We sell flying robots to university labs that study insect flight and teach control.
They ask for a small tailless robot that hovers on flapping wings and finds its own way towards light.

1. Volume: 200 a year.
2. Payload: 25 g, counting the mount and whatever the robot stands on. Take-off mass: 140 g at most.
3. The payload is a microcontroller board, 43.2 x 17.8 mm, with 2.54 mm pins in rows 15.24 mm apart, and a light sensor module, 32 x 14 mm. The sensor must look up and ahead.
4. It hovers for 5 minutes on about 18 W from our stock battery: 7.4 V, 300 mAh, 17 x 12 x 45 mm, 17 g, with an XT30-size plug. The battery changes without tools.
5. It climbs, moves in any direction and turns on the spot. It is flown over 2.4 GHz radio and cuts its thrust if the signal is lost.
6. Span: 550 mm at most, for flight in ordinary rooms.
7. Wings get damaged, so users must change them by hand. With the wings off, the robot fits a box 330 x 200 x 200 mm inside.
8. It takes off and lands upright, and stands on a 10° slope.
9. Our existing body covers must snap on. They fit 3.4 mm balls at the corners of a 44 x 34 mm rectangle, at two levels 56.5 mm apart.
10. Use is indoors, in dry or humid rooms, with knocks against nets and furniture.
11. Cost: 700 euros for parts and assembly, and 10,000 euros for all tooling.
12. We are a small firm with a bench workshop. Local suppliers offer machining, turning, gear cutting, sheet cutting, moulding in plastic and rubber, casting, 3D printing in several materials, composite stock and circuit board assembly.

**Design reasoning**

**What hovering asks of the wings**

I budget 123 g at take-off, so the wings must lift 1.21 N. The span limit allows a wing of 203 mm from its hinge, 490 mm over both tips, with about 0.025 m² of sheet. With a 52° stroke at 16 Hz, the rms speed at 110 mm radius is about 3.55 m/s. With a lift coefficient of 1.6, one wing gives 0.5 x 1.2 x 3.55² x 0.025 x 1.6 = 0.30 N. Four give 1.21 N, and at 20 Hz about 1.9 N. So hover is near 16 Hz and full throttle is 20 Hz.

**Two wings a side, clapping**

Two longer wings at the full 550 mm span would also hover, at about 18 Hz. They lose on reaction. A 3 g wing with a 0.11 m radius of gyration, reversing at 20 Hz, takes 3.6e-5 x 7,200 = 0.26 N·m. A single wing would put that into the steering at every reversal, more than a micro servo's 0.2 N·m stall. Two wings on one hinge, moving oppositely, cancel most of it inside the gearbox. Each wing runs from about 2° to 55° from the middle of its pair.

**From 25,000 rpm to 20 beats a second**

Each side has its own motor, so the sum gives climb and the difference gives roll. At 20 Hz a 21:1 reduction runs the motor at 25,200 rpm; 4,000 rpm/V on 7.4 V gives 29,600 unloaded. One stage from a 12-tooth, module 0.3 pinion would need a 76 mm wheel. Two stages, 56:12 and 54:12, fit under the wing roots. The last gear meshes with its twin, so the two cranks run mirrored.

The air takes about 0.30 N x 5.6 m/s = 1.7 W a wing if drag equals lift; the speed is the mean weighted by force. That is 34 mN·m a side at the cranks, or 51 if drag is half as much again. The motor gives 2.4 mN·m/A x 1.5 A x 21 x 0.8 = 60 mN·m continuously, and 160 at 4 A. At 20 Hz the air takes 53 to 80, so full throttle is for short climbs. At 140 g hover takes up to 58, so the motor's heat has to be tested.

The pinion is hobbed brass. The compound gear is moulded nylon and the crank gears moulded acetal, since unlike plastics wear each other less. The twin crank gears do run acetal on acetal, but slowly and greased. Nylon swells in humid rooms, so the first centre distance has 0.06 mm extra.

**Forty newtons in each connecting rod**

Wing inertia alone puts about 0.26 / 0.0108 = 24 N into a rod: at the reversals the 12 mm rocker arm gives 10.8 mm of lever. The 5.3 mm throw on a 19.5 mm rod raises that to about 33 N as the wings close. I add air load and design for 40 N. Both rods pull the hinge the same way, so its pin takes 80 N, 7 mm above its boss: 560 N·mm, or 211 MPa in 3 mm steel.

The gear frame must hold that hinge against the crank bearings. Two 2 mm walls, 8.9 mm high at the hinge, see about 24 MPa before the roof helps. One wall would see twice that, beyond what PA12 carries. Whether sintered PA12 lasts under 24 MPa at 20 Hz isn't shown: it needs a fatigue test, and thicker walls if it cracks. Milled aluminium would be stiffer but has over 2.5 times the density.

Rockers are PA12. Rods are cut from 2 mm acetal sheet. Both run in oil-filled bronze bushes on hardened pins.

**Pitch: swing both gearboxes**

Thrust must move fore and aft of the mass. Each gearbox turns ±20° on an upright pin. A servo for each would add 8 g, so one servo drives the right frame and toothed sectors make the left one mirror it. Bringing 12 g of wings at 0.14 m to 600°/s in 50 ms takes 2.35e-4 x 210 = 0.05 N·m, against 0.07 rated and 0.2 stall. If the left side jams, the sector teeth see 0.2 / 0.006 = 33 N, about 25 MPa on module 1 teeth 5.5 mm wide.

The servo's horn drives a pin 10 mm from the pivot through a slot, which forgives misalignment. Two pegs take its torque into the head block.

**Yaw: twist the wing roots**

A second servo turns a bar ±25°. Its eyes, 42 mm out, carry the carbon rods along the wing roots. One root goes forward and the other back, so the two thrusts tilt oppositely. If each eye had to hold a whole side's hover lift, 0.6 N, the servo would need 0.05 N·m, its rated torque; stall is 0.15. At 140 g that is 0.058, over the rating, so the eye's real load must be measured, and a stronger servo fitted if it is as high. With full pitch and yaw together the rods tilt by about 19°, so the eyes are flared.

**Wings that come off by hand**

The wing is 0.5 mm foam on a 2 x 1 mm carbon tube, with two thin carbon stiffeners. The sheet is cut 10° wider than the corner it fills; this slack lets the wing feather 29° each way. The spar slides into the rocker, where an O-ring holds it with about 7 N. The root rod pulls out of a rubber knob that snaps on a ball under the hinge. A screwed spar clamp would need a tool.

**One square spine**

A 3 mm square carbon tube, 230 mm long, carries everything. A round tube would let the mounts turn before bonding; the square one clocks them. Each bonded mount stands on the one below, which sets the heights without measuring.

The battery sits low behind the spine under a hook-and-loop strap, with 10 mm of travel for trim. Four carbon legs put the feet 73 mm fore and aft of the spine. The payload plate leans 17° forward, which points the sensor up and ahead.

**What earns a mould**

Tooling money goes to the compound gear, the crank gear and the rubber knob, whose shapes are fine and repeat. Frames, rockers and mounts are sintered in PA12, with fits reamed where they matter. One gear frame serves both sides, turned half round, and one rocker serves both levels, turned over. The payload plate is a PETG filament print, easily changed for another experiment.

**Wires across moving joints**

Motor phase wires hang in slack loops beside the pivots, and a fence on the frame keeps them off the motor. A comb holds the supply and yaw servo leads clear of the yaw bar. Motors and servos plug in, so changing one needs no soldering on the airframe. The antenna points back from behind the pitch servo.

**Assembly and service**

The landing gear is clamped on first. Mounts slide down from above and are then glued through ports. Gearboxes drop onto their pins and the cap is clamped over them. Gears, rockers, boards, wings, payload and battery follow. With the payload and wings off, the motors unplugged and the cap's screw slack, the cap and both gearboxes lift off together.

**Check against the brief**

- Payload 25 g: to be tested; the estimate is 1.9 N of lift at 20 Hz.
- Mass 140 g: to be tested, and may be missed. The budget is 123 g, or 127 g at full payload. My estimate from the detailed pieces is 133 to 136 g, which full payload takes to about 140 g, with nothing to spare. Hover then needs about 17 Hz. The flight controller and power board are 0.6 mm thick, and the spine ends just above the payload plate. Boards of 1 mm would add 1.9 g and a spine 20 mm longer 0.2 g, which makes 142 g. Whether the thin boards survive knocks has to be tested. If a weighed robot is too heavy, the lightly loaded mounts come next.
- Payload boards: met. Both lie lengthwise inside the plate's edges, with the microcontroller's USB socket just behind the front one. Further forward, and with the sensor module askew, they would overhang the front by up to 22 mm and the side by 11 mm, open to knocks. Lying further back, their 8.4 g bring the mass centre back by 8.4 x 19.5 / 133 = 1.2 mm. The thrust acts about 140 mm out, so 0.5° of the gearboxes' 20° takes that up. Sensor view: met, 17° ahead of straight up.
- Five minutes on 18 W: the time is to be tested, and the 18 W is missed by estimate. At the budgeted 123 g it would use 1.5 of 2.2 Wh; at 140 g hover takes about 18 x (140/123)^1.5 = 22 W, or 1.8 Wh. So I ask the buyer: will 22 W do, if the five minutes are kept?
- Battery fit and change by hand: met. The rails leave 17.8 mm for its 17, the ledges 55 for its 45; strap and plug open by hand.
- Steering and thrust cut on signal loss: provided, to be tested. Flying to light by itself: not shown; that program has to be written and flown.
- Span: met, 490 mm of 550.
- Wings changed by hand: met, at about 7 N a spar. Box: met, about 173 x 151 x 288 mm in 200 x 200 x 330.
- Upright landing: to be tested. 10° slope: met. Even with the mass centre at spar height, 235 mm, and 10 mm off the spine, it tips at atan(63/235) = 15°.
- Covers: ball studs stand at the given places on both levels; the snap is to be tested.
- Humid rooms and knocks: to be tested. Knocked aft past its range, the right motor plate stops on the spine at about 22°.
- Cost: not costed. Three moulds, shared frames and rockers, and one pitch servo serve it. Before release, quotes for 200 a year must be held against 700 euros each and 10,000 for tooling.

Weak spots: the 2 mm crank shaft sees 40 x 9.1 / 0.785 = 464 MPa at full speed. The left gearbox follows through gear play, about 1° in all by estimate. Motor plugs rated 4.2 A carry 4 A peaks. The gears are open to dust. All four stay open: the shaft needs a fatigue sum with its press fits, the play a flight test, the plugs a heat test at 4 A or a larger size, and the gears a cover.

The model that follows doesn't reach the 18 W at full payload. The buyer's answer on power and the cost quotes hold up its release.

design.py (build123d, millimetres) builds the pieces and their assembly, and ends with product, the parts list, where each made piece names the folder of its shop programs. Its other words: bodies: what moves as one, the first standing still; joins: how the copies of a body hold; joints: a tree, each at 0 in the pose drawn; loops: pins that close a linkage; couples: gears, screws, belts and cables; cables: drawn only; order: each copy with the way it comes from, and how far; show: about six seconds of the product at work; bends: pressed aside as the other moves; yearly: how many are made in a year; spec: the ratings, loads, sizes and flows of such a product; drives: what moves each axis; tools: tool points with their payload; balances: it walks, flies, swims or balances. Part 1 of 3:

FILE: design.py
"""Flapper a tailless flying robot with four flapping wings and a light-seeking payload."""
import math

from build123d import *


# ---- Pose, degrees
TRIM = 5  # both gearboxes stand this far forward
OPENING = {"right": 29, "left": 44}  # each wing from the middle of its pair
DIHEDRAL_TRAVEL, YAW_TRAVEL, ROOT_TRAVEL, TWIST_TRAVEL = 20, 25, 20, 20

# ---- Skeleton
SPAN = 490
PIVOT_X = 6  # dihedral pivots
HINGE = (36, 0)  # wing hinge, from the dihedral pivot
EDGE_Z, FRAME_Z, YAW_Z = 235, 225, 122.5  # spars, top of the gear frames, yaw bar
SPINE, SPINE_BORE, SPINE_LENGTH = 3, 2, 230
SPINE_Y, SPINE_Z = 8, 25.5
SLEEVE, SLEEVE_BORE = 5.4, 3.2  # every mount has this square sleeve, and stands on the mount below it
GLUE_PORT, GLUE_GAP = 1.2, 0.1
PEG_X, PEG_D, PEG_H, PEG_BOSS_D = 5, 2.4, 2.5, 4.6  # two pegs take the pitch servo's torque straight into the head block
PEG_SLOT = 0.4  # the left peg's hole is a slot, this much longer than wide, for the scatter of the pegs' distance
LEAD_IN, SMALL_LEAD, PINION_LEAD, WALL = 0.3, 0.2, 0.1, 1.2
LUG_X, LUG_Y, LUG_H, CLAMP_SCREW = -3.1, 4.6, 4, 7  # pinch clamp behind the spine; the same screw holds the controller

# ---- Pins, bearings and their fits
PIN_D, PRESS_D, CLOSE_D, RUN_D = 2, 1.97, 2.02, 2.03
HINGE_PIN_D, HINGE_SEAT_D = 3, 2.98
PIVOT_PIN, PIVOT_SEAT, CRANK_SHAFT, KEEL_PIN, KEEL_SEAT, SHAFT_TIP, VENT_D = 20, 1.8, 22, 8, 5.5, 1.5, 1
UPPER_BEARING = dict(d=6, seat=5.97, shield=5, inner=3.2)  # MR62ZZ
LOWER_BEARING = dict(d=5, seat=4.97, shield=4.2, inner=2.8)  # MR52ZZ
BEARING_WIDTH, SHOULDER_D, SHIELD_STEP = 2.5, 4.4, 0.15
BUSH = dict(d=3.06, seat=3, bore=RUN_D, flange=4)
HINGE_BUSH = dict(d=4.06, seat=4, bore=3.04, flange=5)
BUSH_LENGTH, FLANGE_T, MOULDED_BORE, END_PLAY = 2, 0.4, 1.95, 0.1
KNURL_D = 2.04  # over the crests of the motor shaft's straight knurl
SLIT, SERVO_PLAY, FOOT_SQUEEZE = 0.6, 0.4, 0.25

# ---- Gearing, 21 to 1, with PTFE grease on the teeth
FAST_MODULE, PINION_TEETH, WHEEL_TEETH = 0.3, 12, 56
SLOW_MODULE, IDLER_TEETH, CRANK_TEETH = 0.4, 12, 54
SHIFT, BACKLASH, WHEEL_BACKLASH = 0.3, 0.05, 0.08
WHEEL_SWELL = 0.06  # room between the first stage's centres for the nylon wheel to swell
SECTOR_MODULE, SECTOR_TEETH, SECTOR_ADDENDUM, SECTOR_BACKLASH, SECTOR_KEPT = 1, 12, 0.95, 0.02, 4  # milled flanks, with half a degree of play
CRANK_X, IDLER_BEARING, MOTOR_BEARING = 16.5, 135, 98
THROW, ROD_LENGTH, ARM, ARM_ANGLE = 5.3, 19.5, 12, 61.5  # a stroke of 52 degrees
# Levels from the top of the gear frame
PINION_Z, PINION_WIDTH = -2.3, 3
WHEEL_Z, WHEEL_WIDTH, IDLER_WIDTH = -1.5, 2, 5
CRANK_Z, CRANK_WIDTH = 1.5, 4  # the rim passes clear over the motor's pinion as shaft and frame bend
GEAR_HUB_D, GEAR_HUB_RISE, GEAR_RIM_D, CRANK_RIM_D, CRANK_DISH, GEAR_WEB, GEAR_RIB = 4, 0.5, 14.2, 18.8, 1, 1, 0.8
GATE_PAD_D, GATE_PAD = 1.2, (-3.7, 0)  # in the crank gear's dish, where the gate's vestige stands clear of the crank web
JOURNAL_D, PIN_HEAD_D, PIN_HEAD_T, PIN_TIP = 1.99, 3, 0.5, 1.2
CLIP = dict(groove=1.5, slot=0.5, thick=0.4, d=4, mouth=1.28)  # DIN 6799 1.5
HINGE_CLIP = dict(groove=2.3, slot=0.7, thick=0.6, d=6, mouth=1.94)  # DIN 6799 2.3
ROD_T, ROD_WIDTH, ROD_PLAY, ROD_EYE_D, EYE_D = 2, 2.2, 0.2, 5.4, 4.4

# ---- Gear frame, levels from its top
BEARING_WALL, KNUCKLE_D, KEEL_D, SKIN = 1, 5.2, 4.4, 0.8
HINGE_BOSS_D, HINGE_RISE, HINGE_GUSSET, FRAME_WEB, FRAME_TOP = 7, 3, 10, 2, 1  # for 40 N in each rod at 20 Hz
HINGE_BOSS_Z, CRANK_BOSS_Z, IDLER_BOSS_Z, DECK_Z = -9.7, -12.4, -9.4, -4.5
IDLER_FLOOR_Z, CLIP_WINDOW, BRACE_Z = -8.6, 2, -16
KNUCKLE_Z, SECTOR_Z, KEEL_Z, KEEL = -20.8, (-20, -14.5), -22.5, (10, 0)
MOTOR_PLATE, MOTOR_PILOT, MOTOR_PCD, M2_CLEAR = 2, 5.02, 9, 2.4  # four M2 on the 9 mm motor circle; the reamed pilot alone sets the mesh
MOTOR_PLATE_D = 14.8  # wider than the bell: knocked past the dihedral's range, the right plate stops on the spine
SPIGOT_D, SPIGOT_H, BELL_GAP = 5, 1.5, 0.6
MOTOR_D, MOTOR_LENGTH, MOTOR_BASE, STATOR_D, BELL_WALL = 14, 14, 2.6, 11, 1.3
HEAD_T, CAP_T, HEAD_SLEEVE, CAP_SLEEVE, PIVOT_PLAY = 2.8, 2.2, 7, 13.3, 0.2

# ---- Rocker, levels from the spar
ROCKER_HUB_D, ROCKER_HUB_Z, SOCKET_D, SOCKET_X, SPAR_START = 6, (-6.5, -0.5), 4.2, (3.5, 21), 5
FORK_H, FORK_GAP, FORK_ROOT, GUSSET_X, GUSSET_T = 5.6, 3, 7.4, 16, 1.6
RING_BORE, RING_CORD, RING_X, RING_GROOVE = 2, 1, 19.3, (1.4, 3.5)  # an O-ring, squeezed by a quarter, holds the spar with about 7 N
RING_MOUTH, RING_COLLAR = 2.6, 5.2

# ---- Wing, x from the hinge and y up from the spar
WING_LENGTH = SPAN / 2 - PIVOT_X - HINGE[0]
FOAM_T, SPAR_D, TUBE_BORE, ROOT_D, ROOT_POINT, STIFFENER_D = 0.5, 2, 1, 1.5, 0.5, 0.7
SPAR_SLEEVE_R, HEM_ANGLE, SPAR_HEM = 1.05, 45, 7
SPAR_LENGTH, ROOT_LENGTH = 196, 126
NOTCH_X, NOTCH_R, ROOT_EDGE = 22, 24.5, 1.8
TIP_CHORD, ROOT_CHORD = 84, 150
# The blank opens 100 degrees from spar to root and the frame 90, so the wing feathers 29 degrees each way before its rods bend.
# At rest the slack stands out as a cone. Its trailing edge, from its apex: along the spar, up, outward; formed in flats
BILLOW = [
    (92, -149, 0), (87, -150, 0), (78, -150.5, 3), (69.5, -148, 8.5), (63.5, -144, 15), (57.5, -139.5, 21), (50.5, -135.5, 25.5),
    (42.5, -133, 28), (34.5, -131, 29), (27.5, -130.5, 28), (21, -131, 25.5), (16, -134, 21.5), (0, -ROOT_CHORD, 0),
]
WINDOW_DEPTH, WINDOW_Y = 2.5, (-119, -109)  # room for the yaw bar's eye
TAPE_T, LOOP_BORE, LOOP_WIDTH, LOOP_LEG, EDGE_TAPE, EDGE_TAPE_RAYS = 0.12, 2.2, 15, 7, 5, ((22.4, -28), (23.3, -43))  # rays: radius and angle from the apex
ROOT_LOOPS = {1: (-40, -74, -127), -1: (-56, -92, -142.5)}  # the two wings' tape loops alternate on the root rod
CHORD_STIFFENER, DIAGONAL_STIFFENER = ((90, -10.5), -89, 137), ((98, -10.5), -35, 125)  # start, angle, length
TIP_STRIP = (7, 68)
BALL_D, BALL_Z, NECK_D, NECK_Z = 2.8, -12.6, 1.5, -11  # the hinge pin's lower end
KNOB_MOUTH, KNOB_LIP_D, KNOB_FLANGE_D, KNOB_D, KNOB_Z = 2.1, 4, 5.2, 3, (-0.2, -1.2, -2, -6)  # a barb of 0.35 on the ball
KNOB_BORE, KNOB_DEPTH = 1.35, 3.6

# ---- Servos: length, thickness, height, shaft from the near end, hole pitch and rows; below the top, the ears' underside and the seams
PITCH_SERVO = dict(length=23, thick=10, high=14.5, shaft=5.5, holes=28, rows=(-2.5, 2.5), ear=2.5, seams=(3.5, 13.3))
YAW_SERVO = dict(length=20, thick=8.7, high=18, shaft=4.5, holes=24, rows=(0,), ear=1.8, seams=(4.5, 16.3))
PITCH_SERVO_Z, YAW_SERVO_Z = 194, 117
EAR_T, EAR_END, TOWER_H, SEAM = 1.2, 2, 1.4, 0.25
BRACKET_T, BEAM_X, BEAM_END, FRONT_BAR_H = 3.8, 8, 2.4, 1.8  # the beam behind each servo is deepest at the spine
COMB_Y, COMB_H, COMB_WIDTH, COMB_SERVO_X, COMB_SUPPLY_X, COMB_MOUTH = 12.5, 2, 4.4, 12, (17.6, 14.7), 1.2  # holds the leads clear of the yaw bar
SPLINE_D, SPLINE_DEPTH, SPLINE_TEETH, SPLINE_TOP = 4, 0.15, 20, 4.4  # 20-tooth micro servo spline
SERVO_HORN_D, HORN_Z, BLADE_T, BLADE_WIDTH, BLADE_X = 6, (1.8, 5.3), 1.5, 3.6, 5.5  # the servo's own moulded horn
HORN_D, HORN_ARM_T, HORN_ROOF, HORN_WIDTH, HORN_FLOAT, HORN_SLOT, HORN_SLOT_R = 8.2, 2, 1, 6.4, 0.4, 3.2, 0.6
TAPPING_PILOT, TAPPING_CLEAR = 1.25, 1.8
BAR_SECTIONS = [(1, 6.6, 4.4), (8, 6, 4.2), (20, 4.4, 3.2), (40.2, 3, 1.8)]  # along the bar, width, height
BAR_HUB_H, BAR_POCKET, BAR_POCKET_FLOOR, BAR_POCKETS = 4.8, (2.6, 1.2), 0.9, (23.5, 27, 30.5)
BAR_EYE_D, BAR_EYE_T, BAR_EYE_BORE, BAR_EYE_FLARE = 4.6, 1.8, 1.8, 0.7
FIN_H, FIN_W, FIN_T, FIN_EDGE, FIN_GAP = 12, 2.4, 1.6, 0.9, 2.4

# ---- Fuselage
CARRIER_Z, CARRIER_H, CARRIER_BULGE, CARRIER_END = (162.5, 106), 4, 24, (19.5, 17)
CARRIER_BAR, CARRIER_T, STUD_D, STUD_STEM, STUD_X = 2.6, 3, 3.4, 2, (16.5, 22)
BOARD_Z, BOARD_T, CONTROLLER, BOARD_HOLES, BOARD_HOLE_D, BOARD_R = 153.5, 0.6, 36, 30.5, 3, 2  # 30.5 mm controller pattern
POWER_BOARD, POWER_BOARD_Y, POWER_BOARD_R, STACK_GAP = (29, 44), -2.5, 1, 6
STACK_X, STACK_Y, STACK_PINS, STACK_PITCH, STACK_PIN, STACK_HOLE, STACK_PASS, STACK_SOCKET_H = 11, -1, 10, 2, 0.5, 0.8, 1, 2.4
DAMPER_D, DAMPER_LIP, MOUNT_BOSS_D, MOUNT_Z, MOUNT_ARM = 5, 1.2, 4, (136, 162.5), 3.2
MOUNT_T, MOUNT_BOSS_LENGTH, MOUNT_LAP = 2.8, 4.5, 1
PH, EP = dict(pitch=2, width=7.9, hole=0.75), dict(pitch=2.5, width=9.9, hole=1)  # three ways, side entry: JST PH, and Economy Power 2.5
SOCKET_DEPTH, SOCKET_HEIGHT, SOCKET_WALL, SOCKET_PIN_Y, PLUG_OUT, PLUG_NOTCH = 7.6, 4.8, 0.5, 1.35, 1, 1
TOP_SOCKET_Y, SIDE_SOCKET_X, YAW_SOCKET = 12.5, 9.2, (1.5, -20)
ESC, ESC_X, ESC_Z = (7, 3, 11), 7.5, 171.5
ANTENNA_D, ANTENNA_LENGTH, ANTENNA_X, ANTENNA_SEAT, FERRULE = 2, 36, 6, 3.5, (3, 4)  # behind the pitch servo, clear of boards and carbon
BATTERY, LEDGE, LEDGE_X, SADDLE_H, STRAP_T, STRAP_LAP = (17, 12, 45), (3, 5, 1.5), 6.5, 4, 0.6, 12  # the pack, its bed and its strap
HOLDER_Z, HOLDER_H, HOLDER_X, HOLDER_BOW, HOLDER_SLEEVE, HOLDER_BLEND = 35, 58, 10, 6, 6.5, 2
RAIL, RAIL_FLARE, RAIL_BENDS, RAIL_BEND_R = (2.2, 3.4), (1.2, 2.4), (6, 17.5, 33, 50), 12
BAND_Z, BAND_H, BAND_T, BAND_FRONT, CROSS_BAR = 55.5, 9, 0.9, 7, (2.8, 3.6)
PLUG, PLUG_AT, PLUG_PITCH, BATTERY_PLUG_H = (10.2, 5.2, 9), (5, -3.5, 37), 5, 4.5  # XT30
LEG_D, LEG_START, LEG_LENGTH, LEG_SLOPE, LEG_SPLAY = 2, 4, 110, 13.5, 41
LEG_SOCKET_D, LEG_SOCKET = (6, 3.8), (1.5, 13)  # at the root and at the mouth
FOOT_D, FOOT_GRIP, FOOT_DOME, FOOT_RIM = 4.5, 5, 1, 0.5
HUB_Z = FOOT_D / 2 + (LEG_START + LEG_LENGTH + FOOT_DOME) * math.sin(math.radians(LEG_SLOPE))
HUB_CLAMP_Z = HOLDER_Z - LEAD_IN - LUG_H / 2

# ---- Payload, on the plate's top face from the spine
PLATE, PLATE_Z, PLATE_TILT, PLATE_SHIFT, PLATE_HUB = (71, 66, 1.6), 253, 17, -1.5, 19
PLATE_CLAMP_Z, PLATE_RIBS, PLATE_RIB = -12.5, 6, (33, 6.4, 1.8)
PLATE_HOLES, PLATE_HOLE_D, TIE_HOLE, TIE_HOLE_D, TIE_D = [(-28, 23), (28, 23)], 3.2, (-14, 8.5), 2, 1.2
LINK_HOLE, PAD = (-26, -7), (12, 10, 2)  # under the boards
NANO, NANO_AT, NANO_ROWS, NANO_PINS, NANO_MODULE, NANO_USB = (17.8, 43.2, 1.2), (-26, -11.5), 15.24, 15, (10, 15, 1), (7.5, 5.5, 2.6)
HEADER_PITCH, HEADER_PIN, HEADER_LENGTH, DUPONT, DUPONT_LENGTH = 2.54, 0.64, 6, 2.5, 14  # 0.1 inch headers
SENSOR, SENSOR_AT, SENSOR_TURN, SENSOR_PINS = (32, 14, 1.2), (27, -18), -90, 4
TRIMMER, TRIMMER_AT, CELL_D, CELL_X, CELL_Z, CELL_LEADS = (7, 7, 5), (-2, -2.8), 5, 13.5, (1.5, 3.3), 3.4

# ---- Wires, and the pads on which they end
PHASE_WIRE, SERVO_WIRE, SUPPLY_WIRE, JUMPER_WIRE, LINK_WIRE, COAX = 0.9, 0.8, 1.7, 1.3, 1.1, 0.8
PHASE_EXIT, RADIO_JACK, LINK_PAD, LINK_Z = -31, (0, 16), (-2.7, 11.5), 188
SUPPLY_PADS, SUPPLY_HOLE = [(12.2, -22), (12.2, -17.6)], 1.3

ON_FLOOR = (Align.CENTER, Align.CENTER, Align.MIN)
CUT = Mode.SUBTRACT
OVER = Rot(180, 0, 0)


def polar(start, length, angle):
    return start[0] + length * math.cos(math.radians(angle)), start[1] + length * math.sin(math.radians(angle))


def heading(a, b):
    return math.degrees(math.atan2(b[1] - a[1], b[0] - a[0]))


def corner(a, b, opposite):
    """The angle between sides a and b of a triangle."""
    return math.degrees(math.acos((a * a + b * b - opposite * opposite) / (2 * a * b)))


# Shaft centres in a gearbox, from its dihedral pivot
CRANKS = [(CRANK_X, hand * SLOW_MODULE * CRANK_TEETH / 2) for hand in (-1, 1)]
IDLER = polar(CRANKS[0], SLOW_MODULE * ((CRANK_TEETH + IDLER_TEETH) / 2 + SHIFT), IDLER_BEARING)
MOTOR = polar(IDLER, FAST_MODULE * (WHEEL_TEETH + PINION_TEETH) / 2 + WHEEL_SWELL, MOTOR_BEARING)
MOTOR_SCREWS = [polar((0, 0), MOTOR_PCD / 2, 45 + 90 * k) for k in range(4)]
MOTOR_Z = DECK_Z - MOTOR_PLATE
IDLER_SEAT_Z, CRANK_SEAT_Z = (z - GEAR_HUB_RISE - END_PLAY for z in (WHEEL_Z, CRANK_Z))
SECTOR_PITCH = 360 / SECTOR_TEETH
SECTOR_PHASE = 180 + SECTOR_PITCH / 4 - SECTOR_PITCH * SECTOR_KEPT / 2  # a quarter pitch off, so that two like sectors mesh
WRIST = polar((0, 0), ARM, -ARM_ANGLE)
CRANK_WEB_H = EDGE_Z - FRAME_Z - CRANK_Z - CRANK_WIDTH - ROD_T / 2 - FLANGE_T - END_PLAY
CRANK_GRIP, WRIST_GRIP = EDGE_Z - FRAME_Z - CRANK_Z - PIN_HEAD_T + ROD_T / 2 + ROD_PLAY, FORK_H + ROD_PLAY
GEAR_GRIP = WHEEL_Z + WHEEL_WIDTH + IDLER_WIDTH - IDLER_FLOOR_Z + END_PLAY
HINGE_CLIP_Z = EDGE_Z - FRAME_Z - ROCKER_HUB_Z[0] + FLANGE_T + END_PLAY
CRANK_CLIP_Z = CRANK_BOSS_Z - END_PLAY
SHAFT_SEAT = CRANK_CLIP_Z - SHAFT_TIP + CRANK_SHAFT - CRANK_Z - CRANK_WIDTH
HEAD_Z, CAP_Z = FRAME_Z + KNUCKLE_Z - PIVOT_PLAY, FRAME_Z + DECK_Z + PIVOT_PLAY
CAP_SEAT = HEAD_Z - PIVOT_SEAT + PIVOT_PIN - CAP_Z
# The sheet leaves the root rod radially, at this angle to its flat part
ROOT_ANGLE = heading((0, 0), BILLOW[-2][::2])
APEX_X, SHEET_OFFSET = polar((0, 0), ROOT_EDGE, ROOT_ANGLE)
SPAR_OFFSET = SHEET_OFFSET + FOAM_T / 2 + SPAR_SLEEVE_R
ROOT = polar((PIVOT_X, 0), HINGE[0], -TRIM)
HORN_TOP = FRAME_Z + KEEL_Z - PITCH_SERVO_Z - HORN_FLOAT
BOARD_CORNERS = [(x * BOARD_HOLES / 2, y * BOARD_HOLES / 2) for x in (-1, 1) for y in (-1, 1)]
MOUNT_FACE, MOUNT_BACK = SPINE_Y - SLEEVE / 2, SPINE_Y + SLEEVE / 2
PITCH_BRACKET_Z, YAW_BRACKET_Z = PITCH_SERVO_Z - PITCH_SERVO["ear"], YAW_SERVO_Z - YAW_SERVO["ear"]
ANTENNA_AT = Pos(ANTENNA_X, MOUNT_BACK, -BRACKET_T - WALL) * Rot(-90, 0, 0)
RING_AT = Pos(RING_X, -SPAR_OFFSET, 0) * Rot(0, 90, 0)


# ---- Features that several pieces share
def post(d, z0, z1, at=(0, 0), mode=Mode.ADD):
    with Locations((*at, z0)):
        Cylinder(d / 2, z1 - z0, align=ON_FLOOR, mode=mode)


def block(size, at=(0, 0, 0), mode=Mode.ADD):
    with Locations(at):
        Box(*size, align=ON_FLOOR, mode=mode)


def bore(d, z0, z1, at=(0, 0), lead=LEAD_IN):
    """An upright hole with a lead-in at both mouths."""
    post(d, z0, z1, at, CUT)
    with Locations(Pos(*at, z0), Pos(*at, z1) * Rot(180, 0, 0)):
        Cone(d / 2 + lead, d / 2, lead, align=ON_FLOOR, mode=CUT)


def seat(d, depth, place, lead=SMALL_LEAD):
    """A blind hole with a lead-in, whose floor is the stop for what goes in."""
    with Locations(place):
        CounterSinkHole(d / 2, d / 2 + lead, depth, 90)


def grooved(d, z0, z, z1, clip):
    """A shank from z0 to z1 with that E-clip's groove above z."""
    post(d, z0, z)
    post(clip["groove"], z, z + clip["slot"])
    post(d, z + clip["slot"], z1)


def sleeve(z0, z1, y=0):
    with BuildSketch(Plane.XY.offset(z0)) as outline:
        with Locations((0, y)):
            RectangleRounded(SLEEVE, SLEEVE, 1)
    extrude(outline.sketch, z1 - z0)


def spine_hole(z0, z1, y=0, mode=CUT):
    """The square bore that clocks a mount on the spine, with a lead-in at both mouths."""
    mouth = SLEEVE_BORE + 2 * LEAD_IN
    steps = [(z0, mouth), (z0 + LEAD_IN, SLEEVE_BORE), (z1 - LEAD_IN, SLEEVE_BORE), (z1, mouth)]
    return loft([Face.make_rect(side, side, Plane((0, y, z))) for z, side in steps], ruled=True, mode=mode)


def glue_port(z, y=0):
    """Lets the glue into a sleeve from behind, once all mounts stand dry on the spine."""
    with Locations(Pos(0, y, z) * Rot(-90, 0, 0)):
        Cylinder(GLUE_PORT / 2, SLEEVE, align=ON_FLOOR, mode=CUT)


def tongue(z0, z1, y=0):
    # A strip down the spine's back that keeps the distance to the next mount
    block((SPINE, (SLEEVE - SLEEVE_BORE) / 2, z1 - z0), (0, y + (SLEEVE + SLEEVE_BORE) / 4, z0))


def clamp_at(z, y=0):
    """Where a pinch clamp's screw bears."""
    return Pos(LUG_X, y + LUG_Y, z) * Rot(0, -90, 0)


def pinch_clamp(z, slit, y=0, slope=0):
    """Two lugs behind a sleeve, a slit between those levels, and the holes for a screw across it."""
    front, back = y + SLEEVE / 2 - 1, y + LUG_Y + LUG_H / 2
    with BuildSketch(Plane.YZ.offset(LUG_X)) as side:
        Polygon((front, z - LUG_H / 2), (back, z - LUG_H / 2), (back, z + LUG_H / 2), (front, z + LUG_H / 2 + slope), align=None)
    extrude(side.sketch, CLAMP_SCREW)
    block((SLIT, 2 * LUG_Y, slit[1] - slit[0]), (0, y + LUG_Y, slit[0]), CUT)
    with Locations(clamp_at(z, y)):
        for d, depth in ((TAPPING_CLEAR, -LUG_X), (TAPPING_PILOT, CLAMP_SCREW)):
            Cylinder(d / 2, depth, align=(Align.CENTER, Align.CENTER, Align.MAX), mode=CUT)


def bar(a, b, width, z0, z1):
    """An upright rib with round ends from a to b."""
    with BuildSketch(Plane.XY.offset(z0)) as outline:
        with Locations(((a[0] + b[0]) / 2, (a[1] + b[1]) / 2)):
            SlotCenterToCenter(math.dist(a, b), width, rotation=heading(a, b))
    extrude(outline.sketch, z1 - z0)


def web(a, b, levels_a, levels_b, thick=WALL):
    """An upright wall from a to b, whose lower and upper edges may slope."""
    along = Vector(b[0] - a[0], b[1] - a[1])
    with BuildSketch(Plane((*a, 0), x_dir=along, z_dir=along.cross(Vector(0, 0, 1)))) as side:
        Polygon((0, levels_a[0]), (along.length, levels_b[0]), (along.length, levels_b[1]), (0, levels_a[1]), align=None)
    extrude(side.sketch, thick / 2, both=True)


def gear(module, teeth, z=0, shift=0, backlash=BACKLASH, phase=0, addendum=1, round_root=False):
    """The outline of a 20 degree involute gear, with a tooth at the angle phase."""
    pitch, pressure = module * teeth / 2, math.radians(20)
    base, tip, root = pitch * math.cos(pressure), pitch + module * (addendum + shift), pitch - module * (1.25 - shift)
    thickness = module * (math.pi / 2 + 2 * shift * math.tan(pressure)) - backlash

    def flank(r, middle, hand):
        roll = math.acos(min(base / r, 1))
        return polar((0, 0), r, middle + hand * math.degrees(thickness / 2 / pitch + math.tan(pressure) - pressure - math.tan(roll) + roll))

    start = base if base > root + 0.02 else root
    with BuildSketch(Plane.XY.offset(z)) as outline:
        with BuildLine():
            for k in range(teeth):
                middle = phase + k * 360 / teeth
                for hand in (-1, 1):
                    ThreePointArc(*(flank(r, middle, hand) for r in (start, (start + tip) / 2, tip)))
                    if start > root and not round_root:
                        Line(flank(root, middle, hand), flank(start, middle, hand))
                Line(flank(tip, middle, -1), flank(tip, middle, 1))
                if round_root:
                    ThreePointArc(flank(start, middle, 1), polar((0, 0), root, middle + 180 / teeth), flank(start, middle + 360 / teeth, -1))
                else:
                    Line(flank(root, middle, 1), flank(root, middle + 360 / teeth, -1))
        make_face()
    return outline.sketch


def spline(z):
    with BuildSketch(Plane.XY.offset(z)) as outline:
        Polygon(*(polar((0, 0), SPLINE_D / 2 - SPLINE_DEPTH * (k % 2), k * 180 / SPLINE_TEETH) for k in range(2 * SPLINE_TEETH)), align=None)
    return outline.sketch


def horn_outline(z, play=0):
    with BuildSketch(Plane.XY.offset(z)) as outline:
        Circle(SERVO_HORN_D / 2 + play)
        SlotCenterPoint((BLADE_X / 2, 0), (BLADE_X, 0), BLADE_WIDTH + 2 * play)
    return outline.sketch


def horn_pocket(turn=0):
    """Takes the servo's horn from below; the blade carries the torque, and glue fills the play."""
    extrude(horn_outline(HORN_Z[1], GLUE_GAP).rotate(Axis.Z, turn), -HORN_Z[1], mode=CUT)


# ---- Gearbox
def sector_gear(phase=SECTOR_PHASE):
    return gear(SECTOR_MODULE, SECTOR_TEETH, SECTOR_Z[0], backlash=SECTOR_BACKLASH, phase=phase, addendum=SECTOR_ADDENDUM, round_root=True)


def make_gear_frame():
    """Origin on the dihedral pivot, level with the top. The left frame is the right one turned half round."""
    shafts = [(IDLER, IDLER_BOSS_Z, IDLER_SEAT_Z), *((crank, CRANK_BOSS_Z, CRANK_SEAT_Z) for crank in CRANKS)]
    bell = MOTOR_Z - MOTOR_BASE - BELL_GAP
    with BuildPart() as frame:
        extrude(sector_gear(), SECTOR_Z[1] - SECTOR_Z[0])
        with BuildSketch(Plane.XY.offset(SECTOR_Z[0])):
            Polygon((0, 0), *(polar((0, 0), 2 * PIVOT_X, SECTOR_PHASE + (k - 0.5) * SECTOR_PITCH) for k in range(SECTOR_KEPT + 1)), align=None)
        extrude(amount=SECTOR_Z[1] - SECTOR_Z[0], mode=Mode.INTERSECT)
        post(KNUCKLE_D, KNUCKLE_Z, DECK_Z)
        post(HINGE_BOSS_D, HINGE_BOSS_Z, HINGE_RISE, HINGE)
        post(KEEL_D, KEEL_Z, CRANK_BOSS_Z, KEEL)
        post(MOTOR_PLATE_D, MOTOR_Z, DECK_Z, MOTOR)
        for at, low, high in shafts:
            post(LOWER_BEARING["d"] + 2 * BEARING_WALL, low, high, at)
            post(UPPER_BEARING["d"] + 2 * BEARING_WALL, high - BEARING_WIDTH - BEARING_WALL, high, at)
        # Two walls, their gussets and a roof take the hinge pin's moment to the cranks
        for hand, crank in zip((-1, 1), CRANKS):
            inner, outer = (crank[0], crank[1] + hand * WALL), (HINGE[0], hand * WALL)
            web(inner, outer, (CRANK_BOSS_Z, 0), (HINGE_BOSS_Z + SKIN, 0), FRAME_WEB)
            web(polar(outer, HINGE_GUSSET, heading(outer, inner)), outer, (-FRAME_TOP, 0), (-FRAME_TOP, HINGE_RISE), FRAME_WEB)
        with BuildSketch():
            Polygon(CRANKS[0], HINGE, CRANKS[1], align=None)
        extrude(amount=-FRAME_TOP)
        # A third wall shuts that box under the roof's edge, and keeps the crank gears in mesh
        web(*((x + GUSSET_T / 2, y) for x, y in CRANKS), (CRANK_BOSS_Z, 0), (CRANK_BOSS_Z, 0), GUSSET_T)
        web(IDLER, CRANKS[0], (IDLER_FLOOR_Z, DECK_Z), (IDLER_FLOOR_Z, DECK_Z))
        web((0, 0), CRANKS[0], (BRACE_Z, DECK_Z), (CRANK_BOSS_Z + BEARING_WALL, DECK_Z))
        web((0, 0), KEEL, (KNUCKLE_Z, DECK_Z), (KNUCKLE_Z, DECK_Z))
        web(KEEL, (CRANK_X, 0), (KNUCKLE_Z, DECK_Z), (CRANK_BOSS_Z, DECK_Z))
        web(KEEL, CRANKS[1], (KNUCKLE_Z, bell), (bell - SKIN, bell), SKIN)  # keeps the phase wires off the motor's bell
        for end in ((0, 0), IDLER, CRANKS[1]):
            bar(MOTOR, end, KEEL_D, MOTOR_Z, DECK_Z)
        # Reamed: two through bores for the pivot and hinge pins, then seats, each with a floor or shoulder
        bore(CLOSE_D, KNUCKLE_Z, DECK_Z)
        bore(HINGE_SEAT_D, HINGE_BOSS_Z, HINGE_RISE, HINGE, lead=SMALL_LEAD)
        seat(PRESS_D, KEEL_SEAT, Pos(*KEEL, KEEL_Z) * OVER)
        for at, low, high in shafts:
            post(SHOULDER_D, low, high, at, CUT)
            seat(UPPER_BEARING["seat"], BEARING_WIDTH, Pos(*at, high))
        for crank in CRANKS:
            seat(LOWER_BEARING["seat"], BEARING_WIDTH, Pos(*crank, CRANK_BOSS_Z) * OVER)
        step = IDLER_SEAT_Z - BEARING_WIDTH
        seat(LOWER_BEARING["seat"], step - IDLER_FLOOR_Z, Pos(*IDLER, step))
        with BuildSketch(Plane.XY.offset(IDLER_FLOOR_Z)):  # the way in for the gear pin's clip
            SlotCenterPoint((IDLER[0], IDLER[1] - SHOULDER_D), IDLER, SHOULDER_D)
        extrude(amount=-CLIP_WINDOW, mode=CUT)
        # Motor face, and room for its base and bell
        bore(MOTOR_PILOT, MOTOR_Z, DECK_Z, MOTOR, lead=SMALL_LEAD)
        for x, y in MOTOR_SCREWS:
            post(M2_CLEAR, MOTOR_Z, DECK_Z, (MOTOR[0] + x, MOTOR[1] + y), CUT)
        post(MOTOR_D - 2 * SMALL_LEAD, IDLER_FLOOR_Z, MOTOR_Z, MOTOR, CUT)
        post(MOTOR_D + 1, KNUCKLE_Z, IDLER_FLOOR_Z, MOTOR, CUT)
    return frame.part


def make_pinion():
    with BuildPart() as pinion:
        extrude(gear(FAST_MODULE, PINION_TEETH, shift=SHIFT), PINION_WIDTH)
        bore(PIN_D, 0, PINION_WIDTH, lead=PINION_LEAD)
    return pinion.part


def make_compound_gear():
    with BuildPart() as compound:
        extrude(gear(FAST_MODULE, WHEEL_TEETH, shift=-SHIFT, backlash=WHEEL_BACKLASH), WHEEL_WIDTH)
        post(GEAR_RIM_D, 0, WHEEL_WIDTH - GEAR_WEB, mode=CUT)
        post(GEAR_HUB_D, -GEAR_HUB_RISE, WHEEL_WIDTH - GEAR_WEB)
        extrude(gear(SLOW_MODULE, IDLER_TEETH, WHEEL_WIDTH, SHIFT), IDLER_WIDTH)
        bore(MOULDED_BORE, -GEAR_HUB_RISE, WHEEL_WIDTH + IDLER_WIDTH)
    return compound.part


def make_crank_gear():
    """The teeth stand a quarter pitch off the crank, so that two like gears mesh with their cranks mirrored."""
    with BuildPart() as crank:
        extrude(gear(SLOW_MODULE, CRANK_TEETH, backlash=WHEEL_BACKLASH, phase=90 / CRANK_TEETH), CRANK_WIDTH)
        post(CRANK_RIM_D, 0, CRANK_WIDTH - CRANK_DISH - GEAR_WEB, mode=CUT)
        post(CRANK_RIM_D, CRANK_WIDTH - CRANK_DISH, CRANK_WIDTH, mode=CUT)
        web((0, 0), (THROW, 0), (1, CRANK_WIDTH), (1, CRANK_WIDTH), GEAR_RIB)
        post(GATE_PAD_D, CRANK_WIDTH - CRANK_DISH, CRANK_WIDTH, GATE_PAD)
        for x, z in ((0, -GEAR_HUB_RISE), (THROW, PIN_HEAD_T)):
            post(GEAR_HUB_D, z, CRANK_WIDTH, (x, 0))
            bore(MOULDED_BORE, z, CRANK_WIDTH, (x, 0))
    return crank.part


def make_crank_web():
    """Stands on the crank gear and ties the crank pin to the shaft, right under the rod."""
    with BuildPart() as cheek:
        bar((0, 0), (THROW, 0), EYE_D, 0, CRANK_WEB_H)
        seat(PRESS_D, SHAFT_SEAT, OVER)
        post(VENT_D, 0, CRANK_WEB_H, mode=CUT)
        bore(PRESS_D, 0, CRANK_WEB_H, (THROW, 0), lead=SMALL_LEAD)
    return cheek.part


def headed_pin(grip, d=JOURNAL_D):
    """Origin under the head; the E-clip's groove begins at grip."""
    with BuildPart() as pin:
        post(PIN_HEAD_D, -PIN_HEAD_T, 0)
        grooved(d, 0, grip, grip + PIN_TIP, CLIP)
        chamfer(pin.edges().sort_by(Axis.Z)[-1], LEAD_IN)
    return pin.part


def make_crank_pin():
    return headed_pin(CRANK_GRIP)


def make_wrist_pin():
    return headed_pin(WRIST_GRIP)


def make_gear_pin():
    return headed_pin(GEAR_GRIP, PIN_D)


def make_hinge_pin():
    """Origin level with the frame's top. A clip under the boss stops it and takes the lift; the wing root hangs on its ball."""
    with BuildPart() as pin:
        grooved(HINGE_PIN_D, 0, HINGE_CLIP_Z, HINGE_CLIP_Z + SHAFT_TIP, HINGE_CLIP)
        chamfer(pin.edges().sort_by(Axis.Z)[-1], LEAD_IN)
        grooved(HINGE_PIN_D, NECK_Z, HINGE_BOSS_Z - HINGE_CLIP["thick"], 0, HINGE_CLIP)
        post(NECK_D, BALL_Z, NECK_Z)
        with Locations((0, 0, BALL_Z)):
            Sphere(BALL_D / 2)
    return pin.part


def make_connecting_rod():
    with BuildPart() as rod:
        with BuildSketch() as outline:
            with Locations((0, 0), (ROD_LENGTH, 0)):
                Circle(ROD_EYE_D / 2)
            Rectangle(ROD_LENGTH, ROD_WIDTH, align=(Align.MIN, Align.CENTER))
            fillet([v for v in outline.vertices() if math.isclose(abs(v.Y), ROD_WIDTH / 2)], 2)
        extrude(amount=ROD_T)
        for x in (0, ROD_LENGTH):
            seat(BUSH["seat"], ROD_T, Pos(x, 0, 0) * OVER)
    return rod.part


def make_rocker():
    """Origin on the hinge, level with the spar, which points along x. The upper rocker is the lower one turned over."""
    with BuildPart() as rocker:
        with BuildSketch(Plane.YZ.offset(SOCKET_X[0])):
            with Locations((-SPAR_OFFSET, 0)):
                RectangleRounded(SOCKET_D, SOCKET_D, 1.2)
        extrude(amount=SOCKET_X[1] - SOCKET_X[0])
        post(ROCKER_HUB_D, *ROCKER_HUB_Z)
        web((0, -WALL), (GUSSET_X, -SPAR_OFFSET), ROCKER_HUB_Z, (-SOCKET_D / 2 + 0.2, ROCKER_HUB_Z[1]), GUSSET_T)
        with Locations(RING_AT):
            Cylinder(RING_COLLAR / 2, 2 * (SOCKET_X[1] - RING_X))
        bar((WRIST[0] + 1, -SPAR_OFFSET - 0.4), WRIST, EYE_D, -FORK_H / 2, FORK_H / 2)
        bar((0, 0), WRIST, EYE_D - 1, -FORK_H / 2, ROCKER_HUB_Z[1])
        with BuildSketch():  # brace from the arm to the socket
            Polygon((WRIST[0], -SPAR_OFFSET), (WRIST[0], -FORK_ROOT), (WRIST[0] + EYE_D / 2, -FORK_ROOT), (SOCKET_X[1] - 1, -SPAR_OFFSET - 1), align=None)
        extrude(amount=GUSSET_T / 2, both=True)
        block((2 * ARM, ARM, FORK_GAP), (0, -FORK_ROOT - ARM / 2, -FORK_GAP / 2), CUT)
        bore(HINGE_BUSH["seat"], *ROCKER_HUB_Z, lead=SMALL_LEAD)
        bore(PRESS_D, -FORK_H / 2, FORK_H / 2, WRIST, lead=SMALL_LEAD)
        # The spar's socket: a mouth through which the O-ring is squeezed, its groove, and the reamed bore
        width, groove_d = RING_GROOVE
        seat(RING_MOUTH, SOCKET_X[1] - RING_X, RING_AT * Pos(0, 0, SOCKET_X[1] - RING_X))
        with Locations(RING_AT):
            Cylinder(groove_d / 2, width, mode=CUT)
        seat(RUN_D, RING_X - width / 2 - SPAR_START, RING_AT * Pos(0, 0, -width / 2))
    return rocker.part


def make_head_block():
    """Carries both dihedral pins from below, and stands on the pitch servo's bracket; origin between the pins on its top face."""
    with BuildPart() as head:
        sleeve(-HEAD_SLEEVE, 0, SPINE_Y)
        bar((-PEG_X, SPINE_Y), (PEG_X, SPINE_Y), PEG_BOSS_D, -HEAD_SLEEVE, -HEAD_T)
        pivot_yoke(-HEAD_T, 0)
        for hand in (-1, 1):
            seat(PRESS_D, PIVOT_SEAT, Pos(hand * PIVOT_X, 0, 0))
        bore(PEG_D + 2 * GLUE_GAP, -HEAD_SLEEVE, -HEAD_T, (PEG_X, SPINE_Y), lead=SMALL_LEAD)
        with BuildSketch(Plane.XY.offset(-HEAD_SLEEVE)):
            with Locations((-PEG_X, SPINE_Y)):
                SlotCenterToCenter(PEG_SLOT, PEG_D + 2 * GLUE_GAP)
        extrude(amount=HEAD_SLEEVE - HEAD_T, mode=CUT)
        chamfer(head.faces().sort_by(Axis.Z)[0].inner_wires().sort_by(Axis.X)[0].edges(), SMALL_LEAD)
        spine_hole(-HEAD_SLEEVE, 0, SPINE_Y)
        glue_port(-HEAD_SLEEVE / 2, SPINE_Y)
    return head.part


def make_head_cap():
    """Stands on the pins' ends and takes the lift into the spine; with its screw slack, both gearboxes lift off their pins."""
    with BuildPart() as cap:
        sleeve(0, CAP_SLEEVE, SPINE_Y)
        pivot_yoke(0, CAP_T)
        for hand in (-1, 1):
            seat(PIN_D, CAP_SEAT, Pos(hand * PIVOT_X, 0, 0) * OVER)
        pinch_clamp(CAP_SLEEVE - LUG_H / 2, (CAP_T, CAP_SLEEVE), SPINE_Y)
        spine_hole(0, CAP_SLEEVE, SPINE_Y)
    return cap.part


def pivot_yoke(z0, z1):
    bar((-PIVOT_X, 0), (PIVOT_X, 0), EYE_D, z0, z1)
    for hand in (-1, 1):
        bar((hand * PIVOT_X, 0), (hand, MOUNT_FACE + 1), SPINE, z0, z1)
        post(VENT_D, z0, z1, (hand * PIVOT_X, 0), CUT)


# ---- Wings
def hem_slope(radius):
    """The straight run by which a sleeve of that radius comes back down to the sheet."""
    angle = math.radians(HEM_ANGLE)
    return (radius * (1 + math.cos(angle)) - 2 * FOAM_T * (1 - math.cos(angle)) - 0.02) / math.sin(angle)


def hem(plane, radius, width):
    """Section of a sleeve: the sheet arrives along x, wraps round its rod toward y, and lies back on itself."""
    with BuildSketch(plane) as section:
        with BuildLine():
            ends = []
            for face in (0, FOAM_T):
                wrap = JernArc((0, FOAM_T / 2 - face), (1, 0), radius + face, 180 + HEM_ANGLE)
                slope = Line(wrap @ 1, wrap @ 1 + (wrap % 1) * hem_slope(radius))
                turn = JernArc(slope @ 1, slope % 1, 2 * FOAM_T - face, -HEM_ANGLE)
                ends.append((wrap @ 0, Line(turn @ 1, turn @ 1 - Vector(width, 0)) @ 1))
            for pair in zip(*ends):
                Line(*pair)
        make_face()
    return section.sketch


def wing_outline(inner_edge, spar_flap=0):
    """The flat of a wing as far as inner_edge, which runs from the trailing edge to the notch."""
    with BuildSketch() as outline:
        with BuildLine():
            Polyline((NOTCH_X, -SPAR_D), (NOTCH_X, spar_flap), (WING_LENGTH, spar_flap), (WING_LENGTH, -TIP_CHORD), *inner_edge)
            RadiusArc(inner_edge[-1], (NOTCH_X, -SPAR_D), -NOTCH_R)
        make_face()
    return outline.sketch


def billow_rays(hand):
    return [Vector(x, y, hand * z) for x, y, z in BILLOW]


def flat_normals(rays):
    return [b.cross(a).normalized() for a, b in zip(rays, rays[1:])]


def cone_layer(starts, rays, low, high):
    """A layer over the billow from those radii to the rays' ends, between two heights above the middle of the foam."""
    apex, normals, sections = Vector(APEX_X, 0), flat_normals(rays), []
    for radius, ray, before, after in zip(starts, rays, normals[:1] + normals, normals + normals[-1:]):
        mitre, start = (before + after) / (1 + before.dot(after)), ray.normalized() * radius
        sections.append(Face(Wire.make_polygon([apex + end + mitre * h for end, h in ((start, low), (ray, low), (ray, high), (start, high))])))
    loft(sections, ruled=True)


def on_root(hand, y):
    """A place on the root rod's axis, with x along the sheet that leaves it and y up."""
    return Pos(0, y, -hand * SHEET_OFFSET) * Rot(0, -hand * ROOT_ANGLE, 0)


def membrane(hand):
    """The flat part lies about z = 0; the spar's sleeve and the billow are on the side z = hand."""
    apex, rays = Vector(APEX_X, 0), billow_rays(hand)
    with BuildPart() as wing:
        extrude(wing_outline([apex + rays[0], apex + rays[0].normalized() * NOTCH_R]), FOAM_T / 2, both=True)
        cone_layer([NOTCH_R] * len(rays), rays, -FOAM_T / 2, FOAM_T / 2)
        extrude(hem(Plane((NOTCH_X, 0, 0), x_dir=(0, 1, 0), z_dir=(hand, 0, 0)), SPAR_SLEEVE_R, SPAR_HEM), WING_LENGTH - NOTCH_X, dir=(1, 0, 0))
        with Locations(on_root(hand, sum(WINDOW_Y) / 2)):
            Box(2 * (ROOT_EDGE + WINDOW_DEPTH), WINDOW_Y[1] - WINDOW_Y[0], 2 * FOAM_T, mode=CUT)
    return wing.part


def make_wing():
    return membrane(1)


def make_counter_wing():
    return membrane(-1)


def make_tip_strip():
    with BuildPart() as strip:
        with BuildSketch():
            RectangleRounded(*TIP_STRIP, 0.5)
        extrude(amount=FOAM_T / 2, both=True)
    return strip.part


def make_root_knob():
    """Origin at the ball's centre. The rubber cup snaps over the ball, and its tail grips the root rod; both pull off by hand."""
    lip = math.sqrt(BALL_D**2 - KNOB_MOUTH**2) / 2
    with BuildPart() as knob:
        with BuildSketch(Plane.XZ):
            outside = zip((KNOB_LIP_D, KNOB_FLANGE_D, KNOB_FLANGE_D, KNOB_D, KNOB_D - SMALL_LEAD), (lip, *KNOB_Z))
            Polygon((0, lip), *((d / 2, z) for d, z in outside), (0, KNOB_Z[-1]), align=None)
        revolve(axis=Axis.Z)
        Sphere(BALL_D / 2, mode=CUT)
        seat(KNOB_BORE, KNOB_DEPTH, Pos(0, 0, KNOB_Z[-1]) * OVER, LEAD_IN)
    return knob.part


# ---- Steering
def servo_middle(servo):
    return servo["shaft"] - servo["length"] / 2


def servo_holes(servo):
    return [(servo_middle(servo) + hand * servo["holes"] / 2, y) for hand in (-1, 1) for y in servo["rows"]]


def servo_bracket(servo, shaft_x, front, low, high):
    """A fork under the servo's ears, on a sleeve between those levels; origin on the centre line, level with its top."""
    middle, half, shoulder = shaft_x + servo_middle(servo), servo["holes"] / 2 + EAR_END, (servo["thick"] + SERVO_PLAY) / 2
    with BuildSketch() as outline:
        Polygon((middle - half, -front), (middle + half, -front), (middle + half, shoulder + BEAM_END), (BEAM_X, MOUNT_BACK), (-BEAM_X, MOUNT_BACK), (middle - half, shoulder + BEAM_END), align=None)
        fillet(outline.vertices(), WALL)
        with Locations((middle, shoulder)):
            RectangleRounded(servo["length"] + SERVO_PLAY, 2 * servo["thick"], SKIN, align=(Align.CENTER, Align.MAX), mode=CUT)
    extrude(outline.sketch, -BRACKET_T)
    sleeve(low, high, SPINE_Y)
    spine_hole(low, high, SPINE_Y)
    glue_port((low + high) / 2, SPINE_Y)
    for x, y in servo_holes(servo):
        bore(TAPPING_PILOT, -BRACKET_T, 0, (shaft_x + x, y), lead=SMALL_LEAD)


def make_pitch_servo_bracket():
    top = HEAD_Z - HEAD_SLEEVE - PITCH_BRACKET_Z
    with BuildPart() as bracket:
        bar((-PEG_X, SPINE_Y), (PEG_X, SPINE_Y), SPINE, 0, top)
        for hand in (-1, 1):
            post(PEG_D, top, top + PEG_H, (hand * PEG_X, SPINE_Y))
        chamfer(bracket.edges().group_by(Axis.Z)[-1], LEAD_IN)
        servo_bracket(PITCH_SERVO, PIVOT_X, PITCH_SERVO["rows"][-1] + EAR_END, -BRACKET_T, top)
        tongue(CARRIER_Z[0] + CARRIER_H - PITCH_BRACKET_Z, LEAD_IN - BRACKET_T, SPINE_Y)
        with Locations(ANTENNA_AT * OVER):
            Cylinder(ANTENNA_D, ANTENNA_SEAT + SKIN, align=ON_FLOOR)
        seat(ANTENNA_D + GLUE_GAP, ANTENNA_SEAT, ANTENNA_AT)
    return bracket.part


def make_yaw_servo_bracket():
    """Closed in front; the supply leads snap into the comb behind it, which keeps shaking and pull off their solder."""
    front = (YAW_SERVO["thick"] + SERVO_PLAY) / 2 + WALL
    with BuildPart() as bracket:
        servo_bracket(YAW_SERVO, 0, front, CARRIER_Z[1] + CARRIER_H - YAW_BRACKET_Z, YAW_SERVO["ear"])
        block((YAW_SERVO["holes"], WALL, FRONT_BAR_H), (servo_middle(YAW_SERVO), WALL / 2 - front, -FRONT_BAR_H))
        bar((BEAM_X - 1, COMB_Y - 2), (COMB_SERVO_X, COMB_Y - 1), COMB_WIDTH, -COMB_H, 0)
        bar((COMB_SERVO_X, COMB_Y), (COMB_SUPPLY_X[0], COMB_Y), COMB_WIDTH, -COMB_H, 0)
        with BuildSketch():
            with Locations(*((x, COMB_Y) for x in COMB_SUPPLY_X)):
                Circle(SUPPLY_WIRE / 2)
                Rectangle(COMB_MOUTH, COMB_WIDTH, align=(Align.CENTER, Align.MIN))
            with Locations((COMB_SERVO_X, COMB_Y - 2 * SERVO_WIRE)):
                Rectangle(SERVO_WIRE + SMALL_LEAD, COMB_WIDTH, align=(Align.CENTER, Align.MIN))
        extrude(amount=-COMB_H, mode=CUT)
    return bracket.part


def make_dihedral_horn():
    """Origin on the servo's top face. The slot takes up any offset between the servo and the pivot."""
    low, roof = HORN_Z[1] - HORN_ARM_T, HORN_Z[1] + HORN_ROOF
    with BuildPart() as horn:
        post(HORN_D, low, roof)
        bar((0, 0), KEEL, HORN_WIDTH, low, roof)
        post(HORN_WIDTH, roof, HORN_TOP, KEEL)
        web((HORN_D / 2, 0), KEEL, (HORN_Z[1], roof), (HORN_Z[1], HORN_TOP), HORN_ARM_T)
        horn_pocket()
        post(EYE_D, low, roof, mode=CUT)
        with BuildSketch(Plane.XY.offset(low)):
            with Locations(KEEL):
                RectangleRounded(HORN_SLOT, CLOSE_D, HORN_SLOT_R)
        extrude(amount=HORN_TOP, mode=CUT)
        chamfer(horn.faces().sort_by(Axis.Z)[-1].inner_wires()[0].edges(), LEAD_IN)
    return horn.part


def make_yaw_bar():
    """Origin on the servo's top face; the arms sweep forward to the wing roots."""
    level, reach = YAW_Z - YAW_SERVO_Z, math.hypot(*ROOT)
    with BuildPart() as arm:
        for x, width, height in BAR_SECTIONS:
            with BuildSketch(Plane.YZ.offset(x)):
                RectangleRounded(width, height, 0.6)
        loft(ruled=True)
        post(BAR_EYE_D, -BAR_EYE_T / 2, BAR_EYE_T / 2, (reach, 0))
        fin = reach - FIN_GAP  # keeps the foam off the eye
        web((fin - FIN_W, 0), (fin - FIN_EDGE, 0), (-FIN_T / 2, FIN_T / 2), (-FIN_H / 2, FIN_H / 2), FIN_T)
        block((FIN_EDGE, FIN_T, FIN_H), (fin - FIN_EDGE / 2, 0, -FIN_H / 2))
        bore(BAR_EYE_BORE, -BAR_EYE_T / 2, BAR_EYE_T / 2, (reach, 0), lead=BAR_EYE_FLARE)  # a closed eye, in which the root rod slides and tilts
        with BuildSketch(Plane.XY.offset(BAR_POCKET_FLOOR)):
            with Locations(*((x, 0) for x in BAR_POCKETS)):
                RectangleRounded(*BAR_POCKET, 0.4)
        extrude(amount=FIN_H / 2, mode=CUT)
    with BuildPart() as yaw_bar:
        for hand in (-1, 1):
            with Locations(Pos(0, 0, level) * Rot(0, 0, heading((0, 0), (hand * ROOT[0], ROOT[1])))):
                add(arm.part)
        post(HORN_D, level - BAR_HUB_H / 2, level + BAR_HUB_H / 2)
        horn_pocket(heading((0, 0), ROOT))
        post(M2_CLEAR, 0, level + BAR_HUB_H / 2, mode=CUT)
        post(EYE_D, HORN_Z[1] + HORN_ROOF, level + BAR_HUB_H / 2, mode=CUT)
    return yaw_bar.part

# ---- Fuselage
def make_shell_carrier():
    """Two bows with ball studs for the body shells, which are not fitted."""
    with BuildPart() as carrier:
        with BuildSketch():
            with BuildLine(mode=Mode.PRIVATE):
                bow = ThreePointArc((CARRIER_END[0], -CARRIER_END[1]), (CARRIER_BULGE, 0), CARRIER_END)
            SlotArc(bow, CARRIER_BAR)
        extrude(amount=CARRIER_T)
        bar((0, SPINE_Y), (bow.arc_center.X + math.sqrt(bow.radius**2 - SPINE_Y**2) - 0.5, SPINE_Y), CARRIER_BAR, 0, CARRIER_T)
        for y in (-CARRIER_END[1], CARRIER_END[1]):
            bar((STUD_X[0], y), (STUD_X[1], y), STUD_STEM, (CARRIER_T - STUD_STEM) / 2, (CARRIER_T + STUD_STEM) / 2)
            with Locations((STUD_X[1], y, CARRIER_T / 2)):
                Sphere(STUD_D / 2)
        mirror(about=Plane.YZ)
        sleeve(0, CARRIER_H, SPINE_Y)
        spine_hole(0, CARRIER_H, SPINE_Y)
        glue_port(CARRIER_H / 2, SPINE_Y)
    return carrier.part


def make_board_mount():
    """A cross behind the flight controller, with two pads for the motor controllers; origin at the board's middle."""
    low, high = (z - BOARD_Z for z in MOUNT_Z)
    with BuildPart() as mount:
        with BuildSketch(Plane.XZ.offset(-MOUNT_FACE - MOUNT_LAP)):
            for angle in (-45, 45):
                SlotCenterToCenter(BOARD_HOLES * math.sqrt(2), MOUNT_ARM, rotation=angle)
            with Locations((0, BOARD_HOLES / 2)):
                Rectangle(BOARD_HOLES, MOUNT_ARM)
                Rectangle(2 * ESC_X, MOUNT_ARM, mode=CUT)
            with Locations((-ESC_X, ESC_Z - BOARD_Z - 1), (ESC_X, ESC_Z - BOARD_Z - 1)):
                RectangleRounded(ESC[0], ESC[0], 1)
        extrude(amount=MOUNT_T)
        with BuildSketch(Plane.XZ.offset(-BOARD_T - DAMPER_LIP)):
            with Locations(*BOARD_CORNERS):
                Circle(MOUNT_BOSS_D / 2)
        extrude(amount=-MOUNT_BOSS_LENGTH)
        sleeve(low, high, SPINE_Y)
        spine_hole(low, high, SPINE_Y)
        glue_port((low + high) / 2, SPINE_Y)
        tongue(YAW_SERVO_Z - BOARD_Z, low + LEAD_IN, SPINE_Y)
        with Locations(*(Plane.XZ.offset(-BOARD_T - DAMPER_LIP).location * Pos(x, y) for x, y in BOARD_CORNERS)):
            CounterSinkHole(TAPPING_PILOT / 2, TAPPING_PILOT / 2 + SMALL_LEAD, SPINE_Y, 90)
    return mount.part


def make_lower_holder():
    """The battery's cage; origin on the spine. The pack lies behind the spine between two bowed rails, and slides between the ledges for trim."""
    waist, bed = BAND_Z - HOLDER_Z, SLEEVE / 2
    plug_x, plug_back, plug_z = PLUG_AT[0], PLUG_AT[1] + PLUG[1] / 2 - SPINE_Y, PLUG_AT[2] - HOLDER_Z
    with BuildPart() as holder:
        with BuildLine(Plane.YZ.offset(HOLDER_X)):
            FilletPolyline((0, 0), *zip((0, HOLDER_BOW, HOLDER_BOW, 0), RAIL_BENDS), (0, HOLDER_H), radius=RAIL_BEND_R)
        with BuildSketch() as section:  # flared, to lead the pack in
            with Locations((HOLDER_X - RAIL[0] / 2, -RAIL[1] / 2)):
                Polygon((0, 0), (RAIL[0], 0), RAIL, (RAIL_FLARE[0], RAIL[1]), (0, RAIL[1] - RAIL_FLARE[1]), align=None)
            fillet(section.vertices(), 0.4)
        sweep()
        for z in (0, HOLDER_H - LEDGE[2]):
            block((LEDGE[0], bed + LEDGE[1], LEDGE[2]), (LEDGE_X, (bed + LEDGE[1]) / 2, z))
        mirror(about=Plane.YZ)
        # In front a band round the supply leads, behind a saddle under the pack
        for y, z, height in ((-BAND_FRONT, waist, BAND_H), (bed - BAND_T / 2, waist, SADDLE_H)):
            with BuildSketch(Plane.XY.offset(z)):
                with BuildLine():
                    FilletPolyline((-HOLDER_X, HOLDER_BOW), (-HOLDER_X, y), (HOLDER_X, y), (HOLDER_X, HOLDER_BOW), radius=1.5)
                    offset(amount=BAND_T / 2)
                make_face()
            extrude(amount=height)
        # Cross bars, blended into their sleeves
        with BuildSketch(Plane((0, 0, HOLDER_H / 2), x_dir=(1, 0, 0), z_dir=(0, -1, 0))) as ends:
            with Locations((0, HOLDER_H / 2)):
                for size in ((2 * HOLDER_X, CROSS_BAR[1]), (SLEEVE, HOLDER_SLEEVE)):
                    Rectangle(*size, align=(Align.CENTER, Align.MAX))
            fillet(ends.vertices().group_by(Axis.Y)[1].sort_by(Axis.X)[1:3], HOLDER_BLEND)
            mirror(about=Plane.XZ)
        extrude(amount=CROSS_BAR[0] / 2, both=True)
        # The supply plug's seat, open to the front, on two ribs
        block((PLUG[0] + 2 * (GLUE_GAP + SKIN), PLUG[1] / 2 + SKIN, PLUG[2] + SKIN), (plug_x, plug_back + SKIN / 2 - PLUG[1] / 4, plug_z))
        block((PLUG[0] + 2 * GLUE_GAP, PLUG[1], PLUG[2]), (plug_x, plug_back - PLUG[1] / 2, plug_z), CUT)
        block((PLUG_PITCH + 2 * SUPPLY_WIRE, PLUG[1], 2 * PLUG[2]), (plug_x, plug_back - PLUG[1] / 2 - SKIN, plug_z), CUT)
        for x in (WALL, HOLDER_X - SMALL_LEAD):
            web((x, 0), (x, plug_back), (0, CROSS_BAR[1]), (plug_z, plug_z + PLUG[2]))
        for z in (0, HOLDER_H - HOLDER_SLEEVE):
            sleeve(z, z + HOLDER_SLEEVE)
            spine_hole(z, z + HOLDER_SLEEVE)
            glue_port(z + HOLDER_SLEEVE / 2)
        tongue(HOLDER_SLEEVE - LEAD_IN, HOLDER_H - HOLDER_SLEEVE + LEAD_IN)
        tongue(HOLDER_H - LEAD_IN, CARRIER_Z[1] - HOLDER_Z)
    return holder.part


LEG_AXES = [Rot(0, 0, angle) * Rot(0, 90 + LEG_SLOPE, 0) for angle in (-LEG_SPLAY, LEG_SPLAY, 180 - LEG_SPLAY, 180 + LEG_SPLAY)]


def make_leg_hub():
    """Origin where the legs' axes meet."""
    floor, top = SPINE_Z - HUB_Z, HOLDER_Z - HUB_Z
    with BuildPart() as hub:
        sleeve(floor - WALL, top)
        with Locations(*(axis * Pos(0, 0, LEG_SOCKET[0]) for axis in LEG_AXES)):
            Cone(LEG_SOCKET_D[0] / 2, LEG_SOCKET_D[1] / 2, LEG_SOCKET[1] - LEG_SOCKET[0], align=ON_FLOOR)
        for axis in LEG_AXES:
            seat(LEG_D + 2 * GLUE_GAP, LEG_SOCKET[1] - LEG_START, axis * Pos(0, 0, LEG_SOCKET[1]), LEAD_IN)
        block((SLEEVE_BORE, SLEEVE_BORE, top - floor), (0, 0, floor), CUT)
        chamfer(hub.faces().sort_by(Axis.Z)[-1].inner_wires()[0].edges(), LEAD_IN)
        pinch_clamp(HUB_CLAMP_Z - HUB_Z, (floor, top))
    return hub.part


# ---- Boards: x and y as seen from the front
def stack_holes(d):
    with Locations((0, STACK_Y)):
        with GridLocations(2 * STACK_X, STACK_PITCH, 2, STACK_PINS):
            Circle(d / 2, mode=CUT)


def make_flight_controller():
    with BuildPart() as board:
        with BuildSketch():
            RectangleRounded(CONTROLLER, CONTROLLER, BOARD_R)
            with Locations(*BOARD_CORNERS):
                Circle(BOARD_HOLE_D / 2, mode=CUT)
            stack_holes(STACK_HOLE)
        extrude(amount=BOARD_T)
    return board.part


def make_power_board():
    with BuildPart() as board:
        with BuildSketch():
            with Locations((0, POWER_BOARD_Y)):
                RectangleRounded(*POWER_BOARD, POWER_BOARD_R)
            stack_holes(STACK_PASS)
        extrude(amount=BOARD_T)
    return board.part
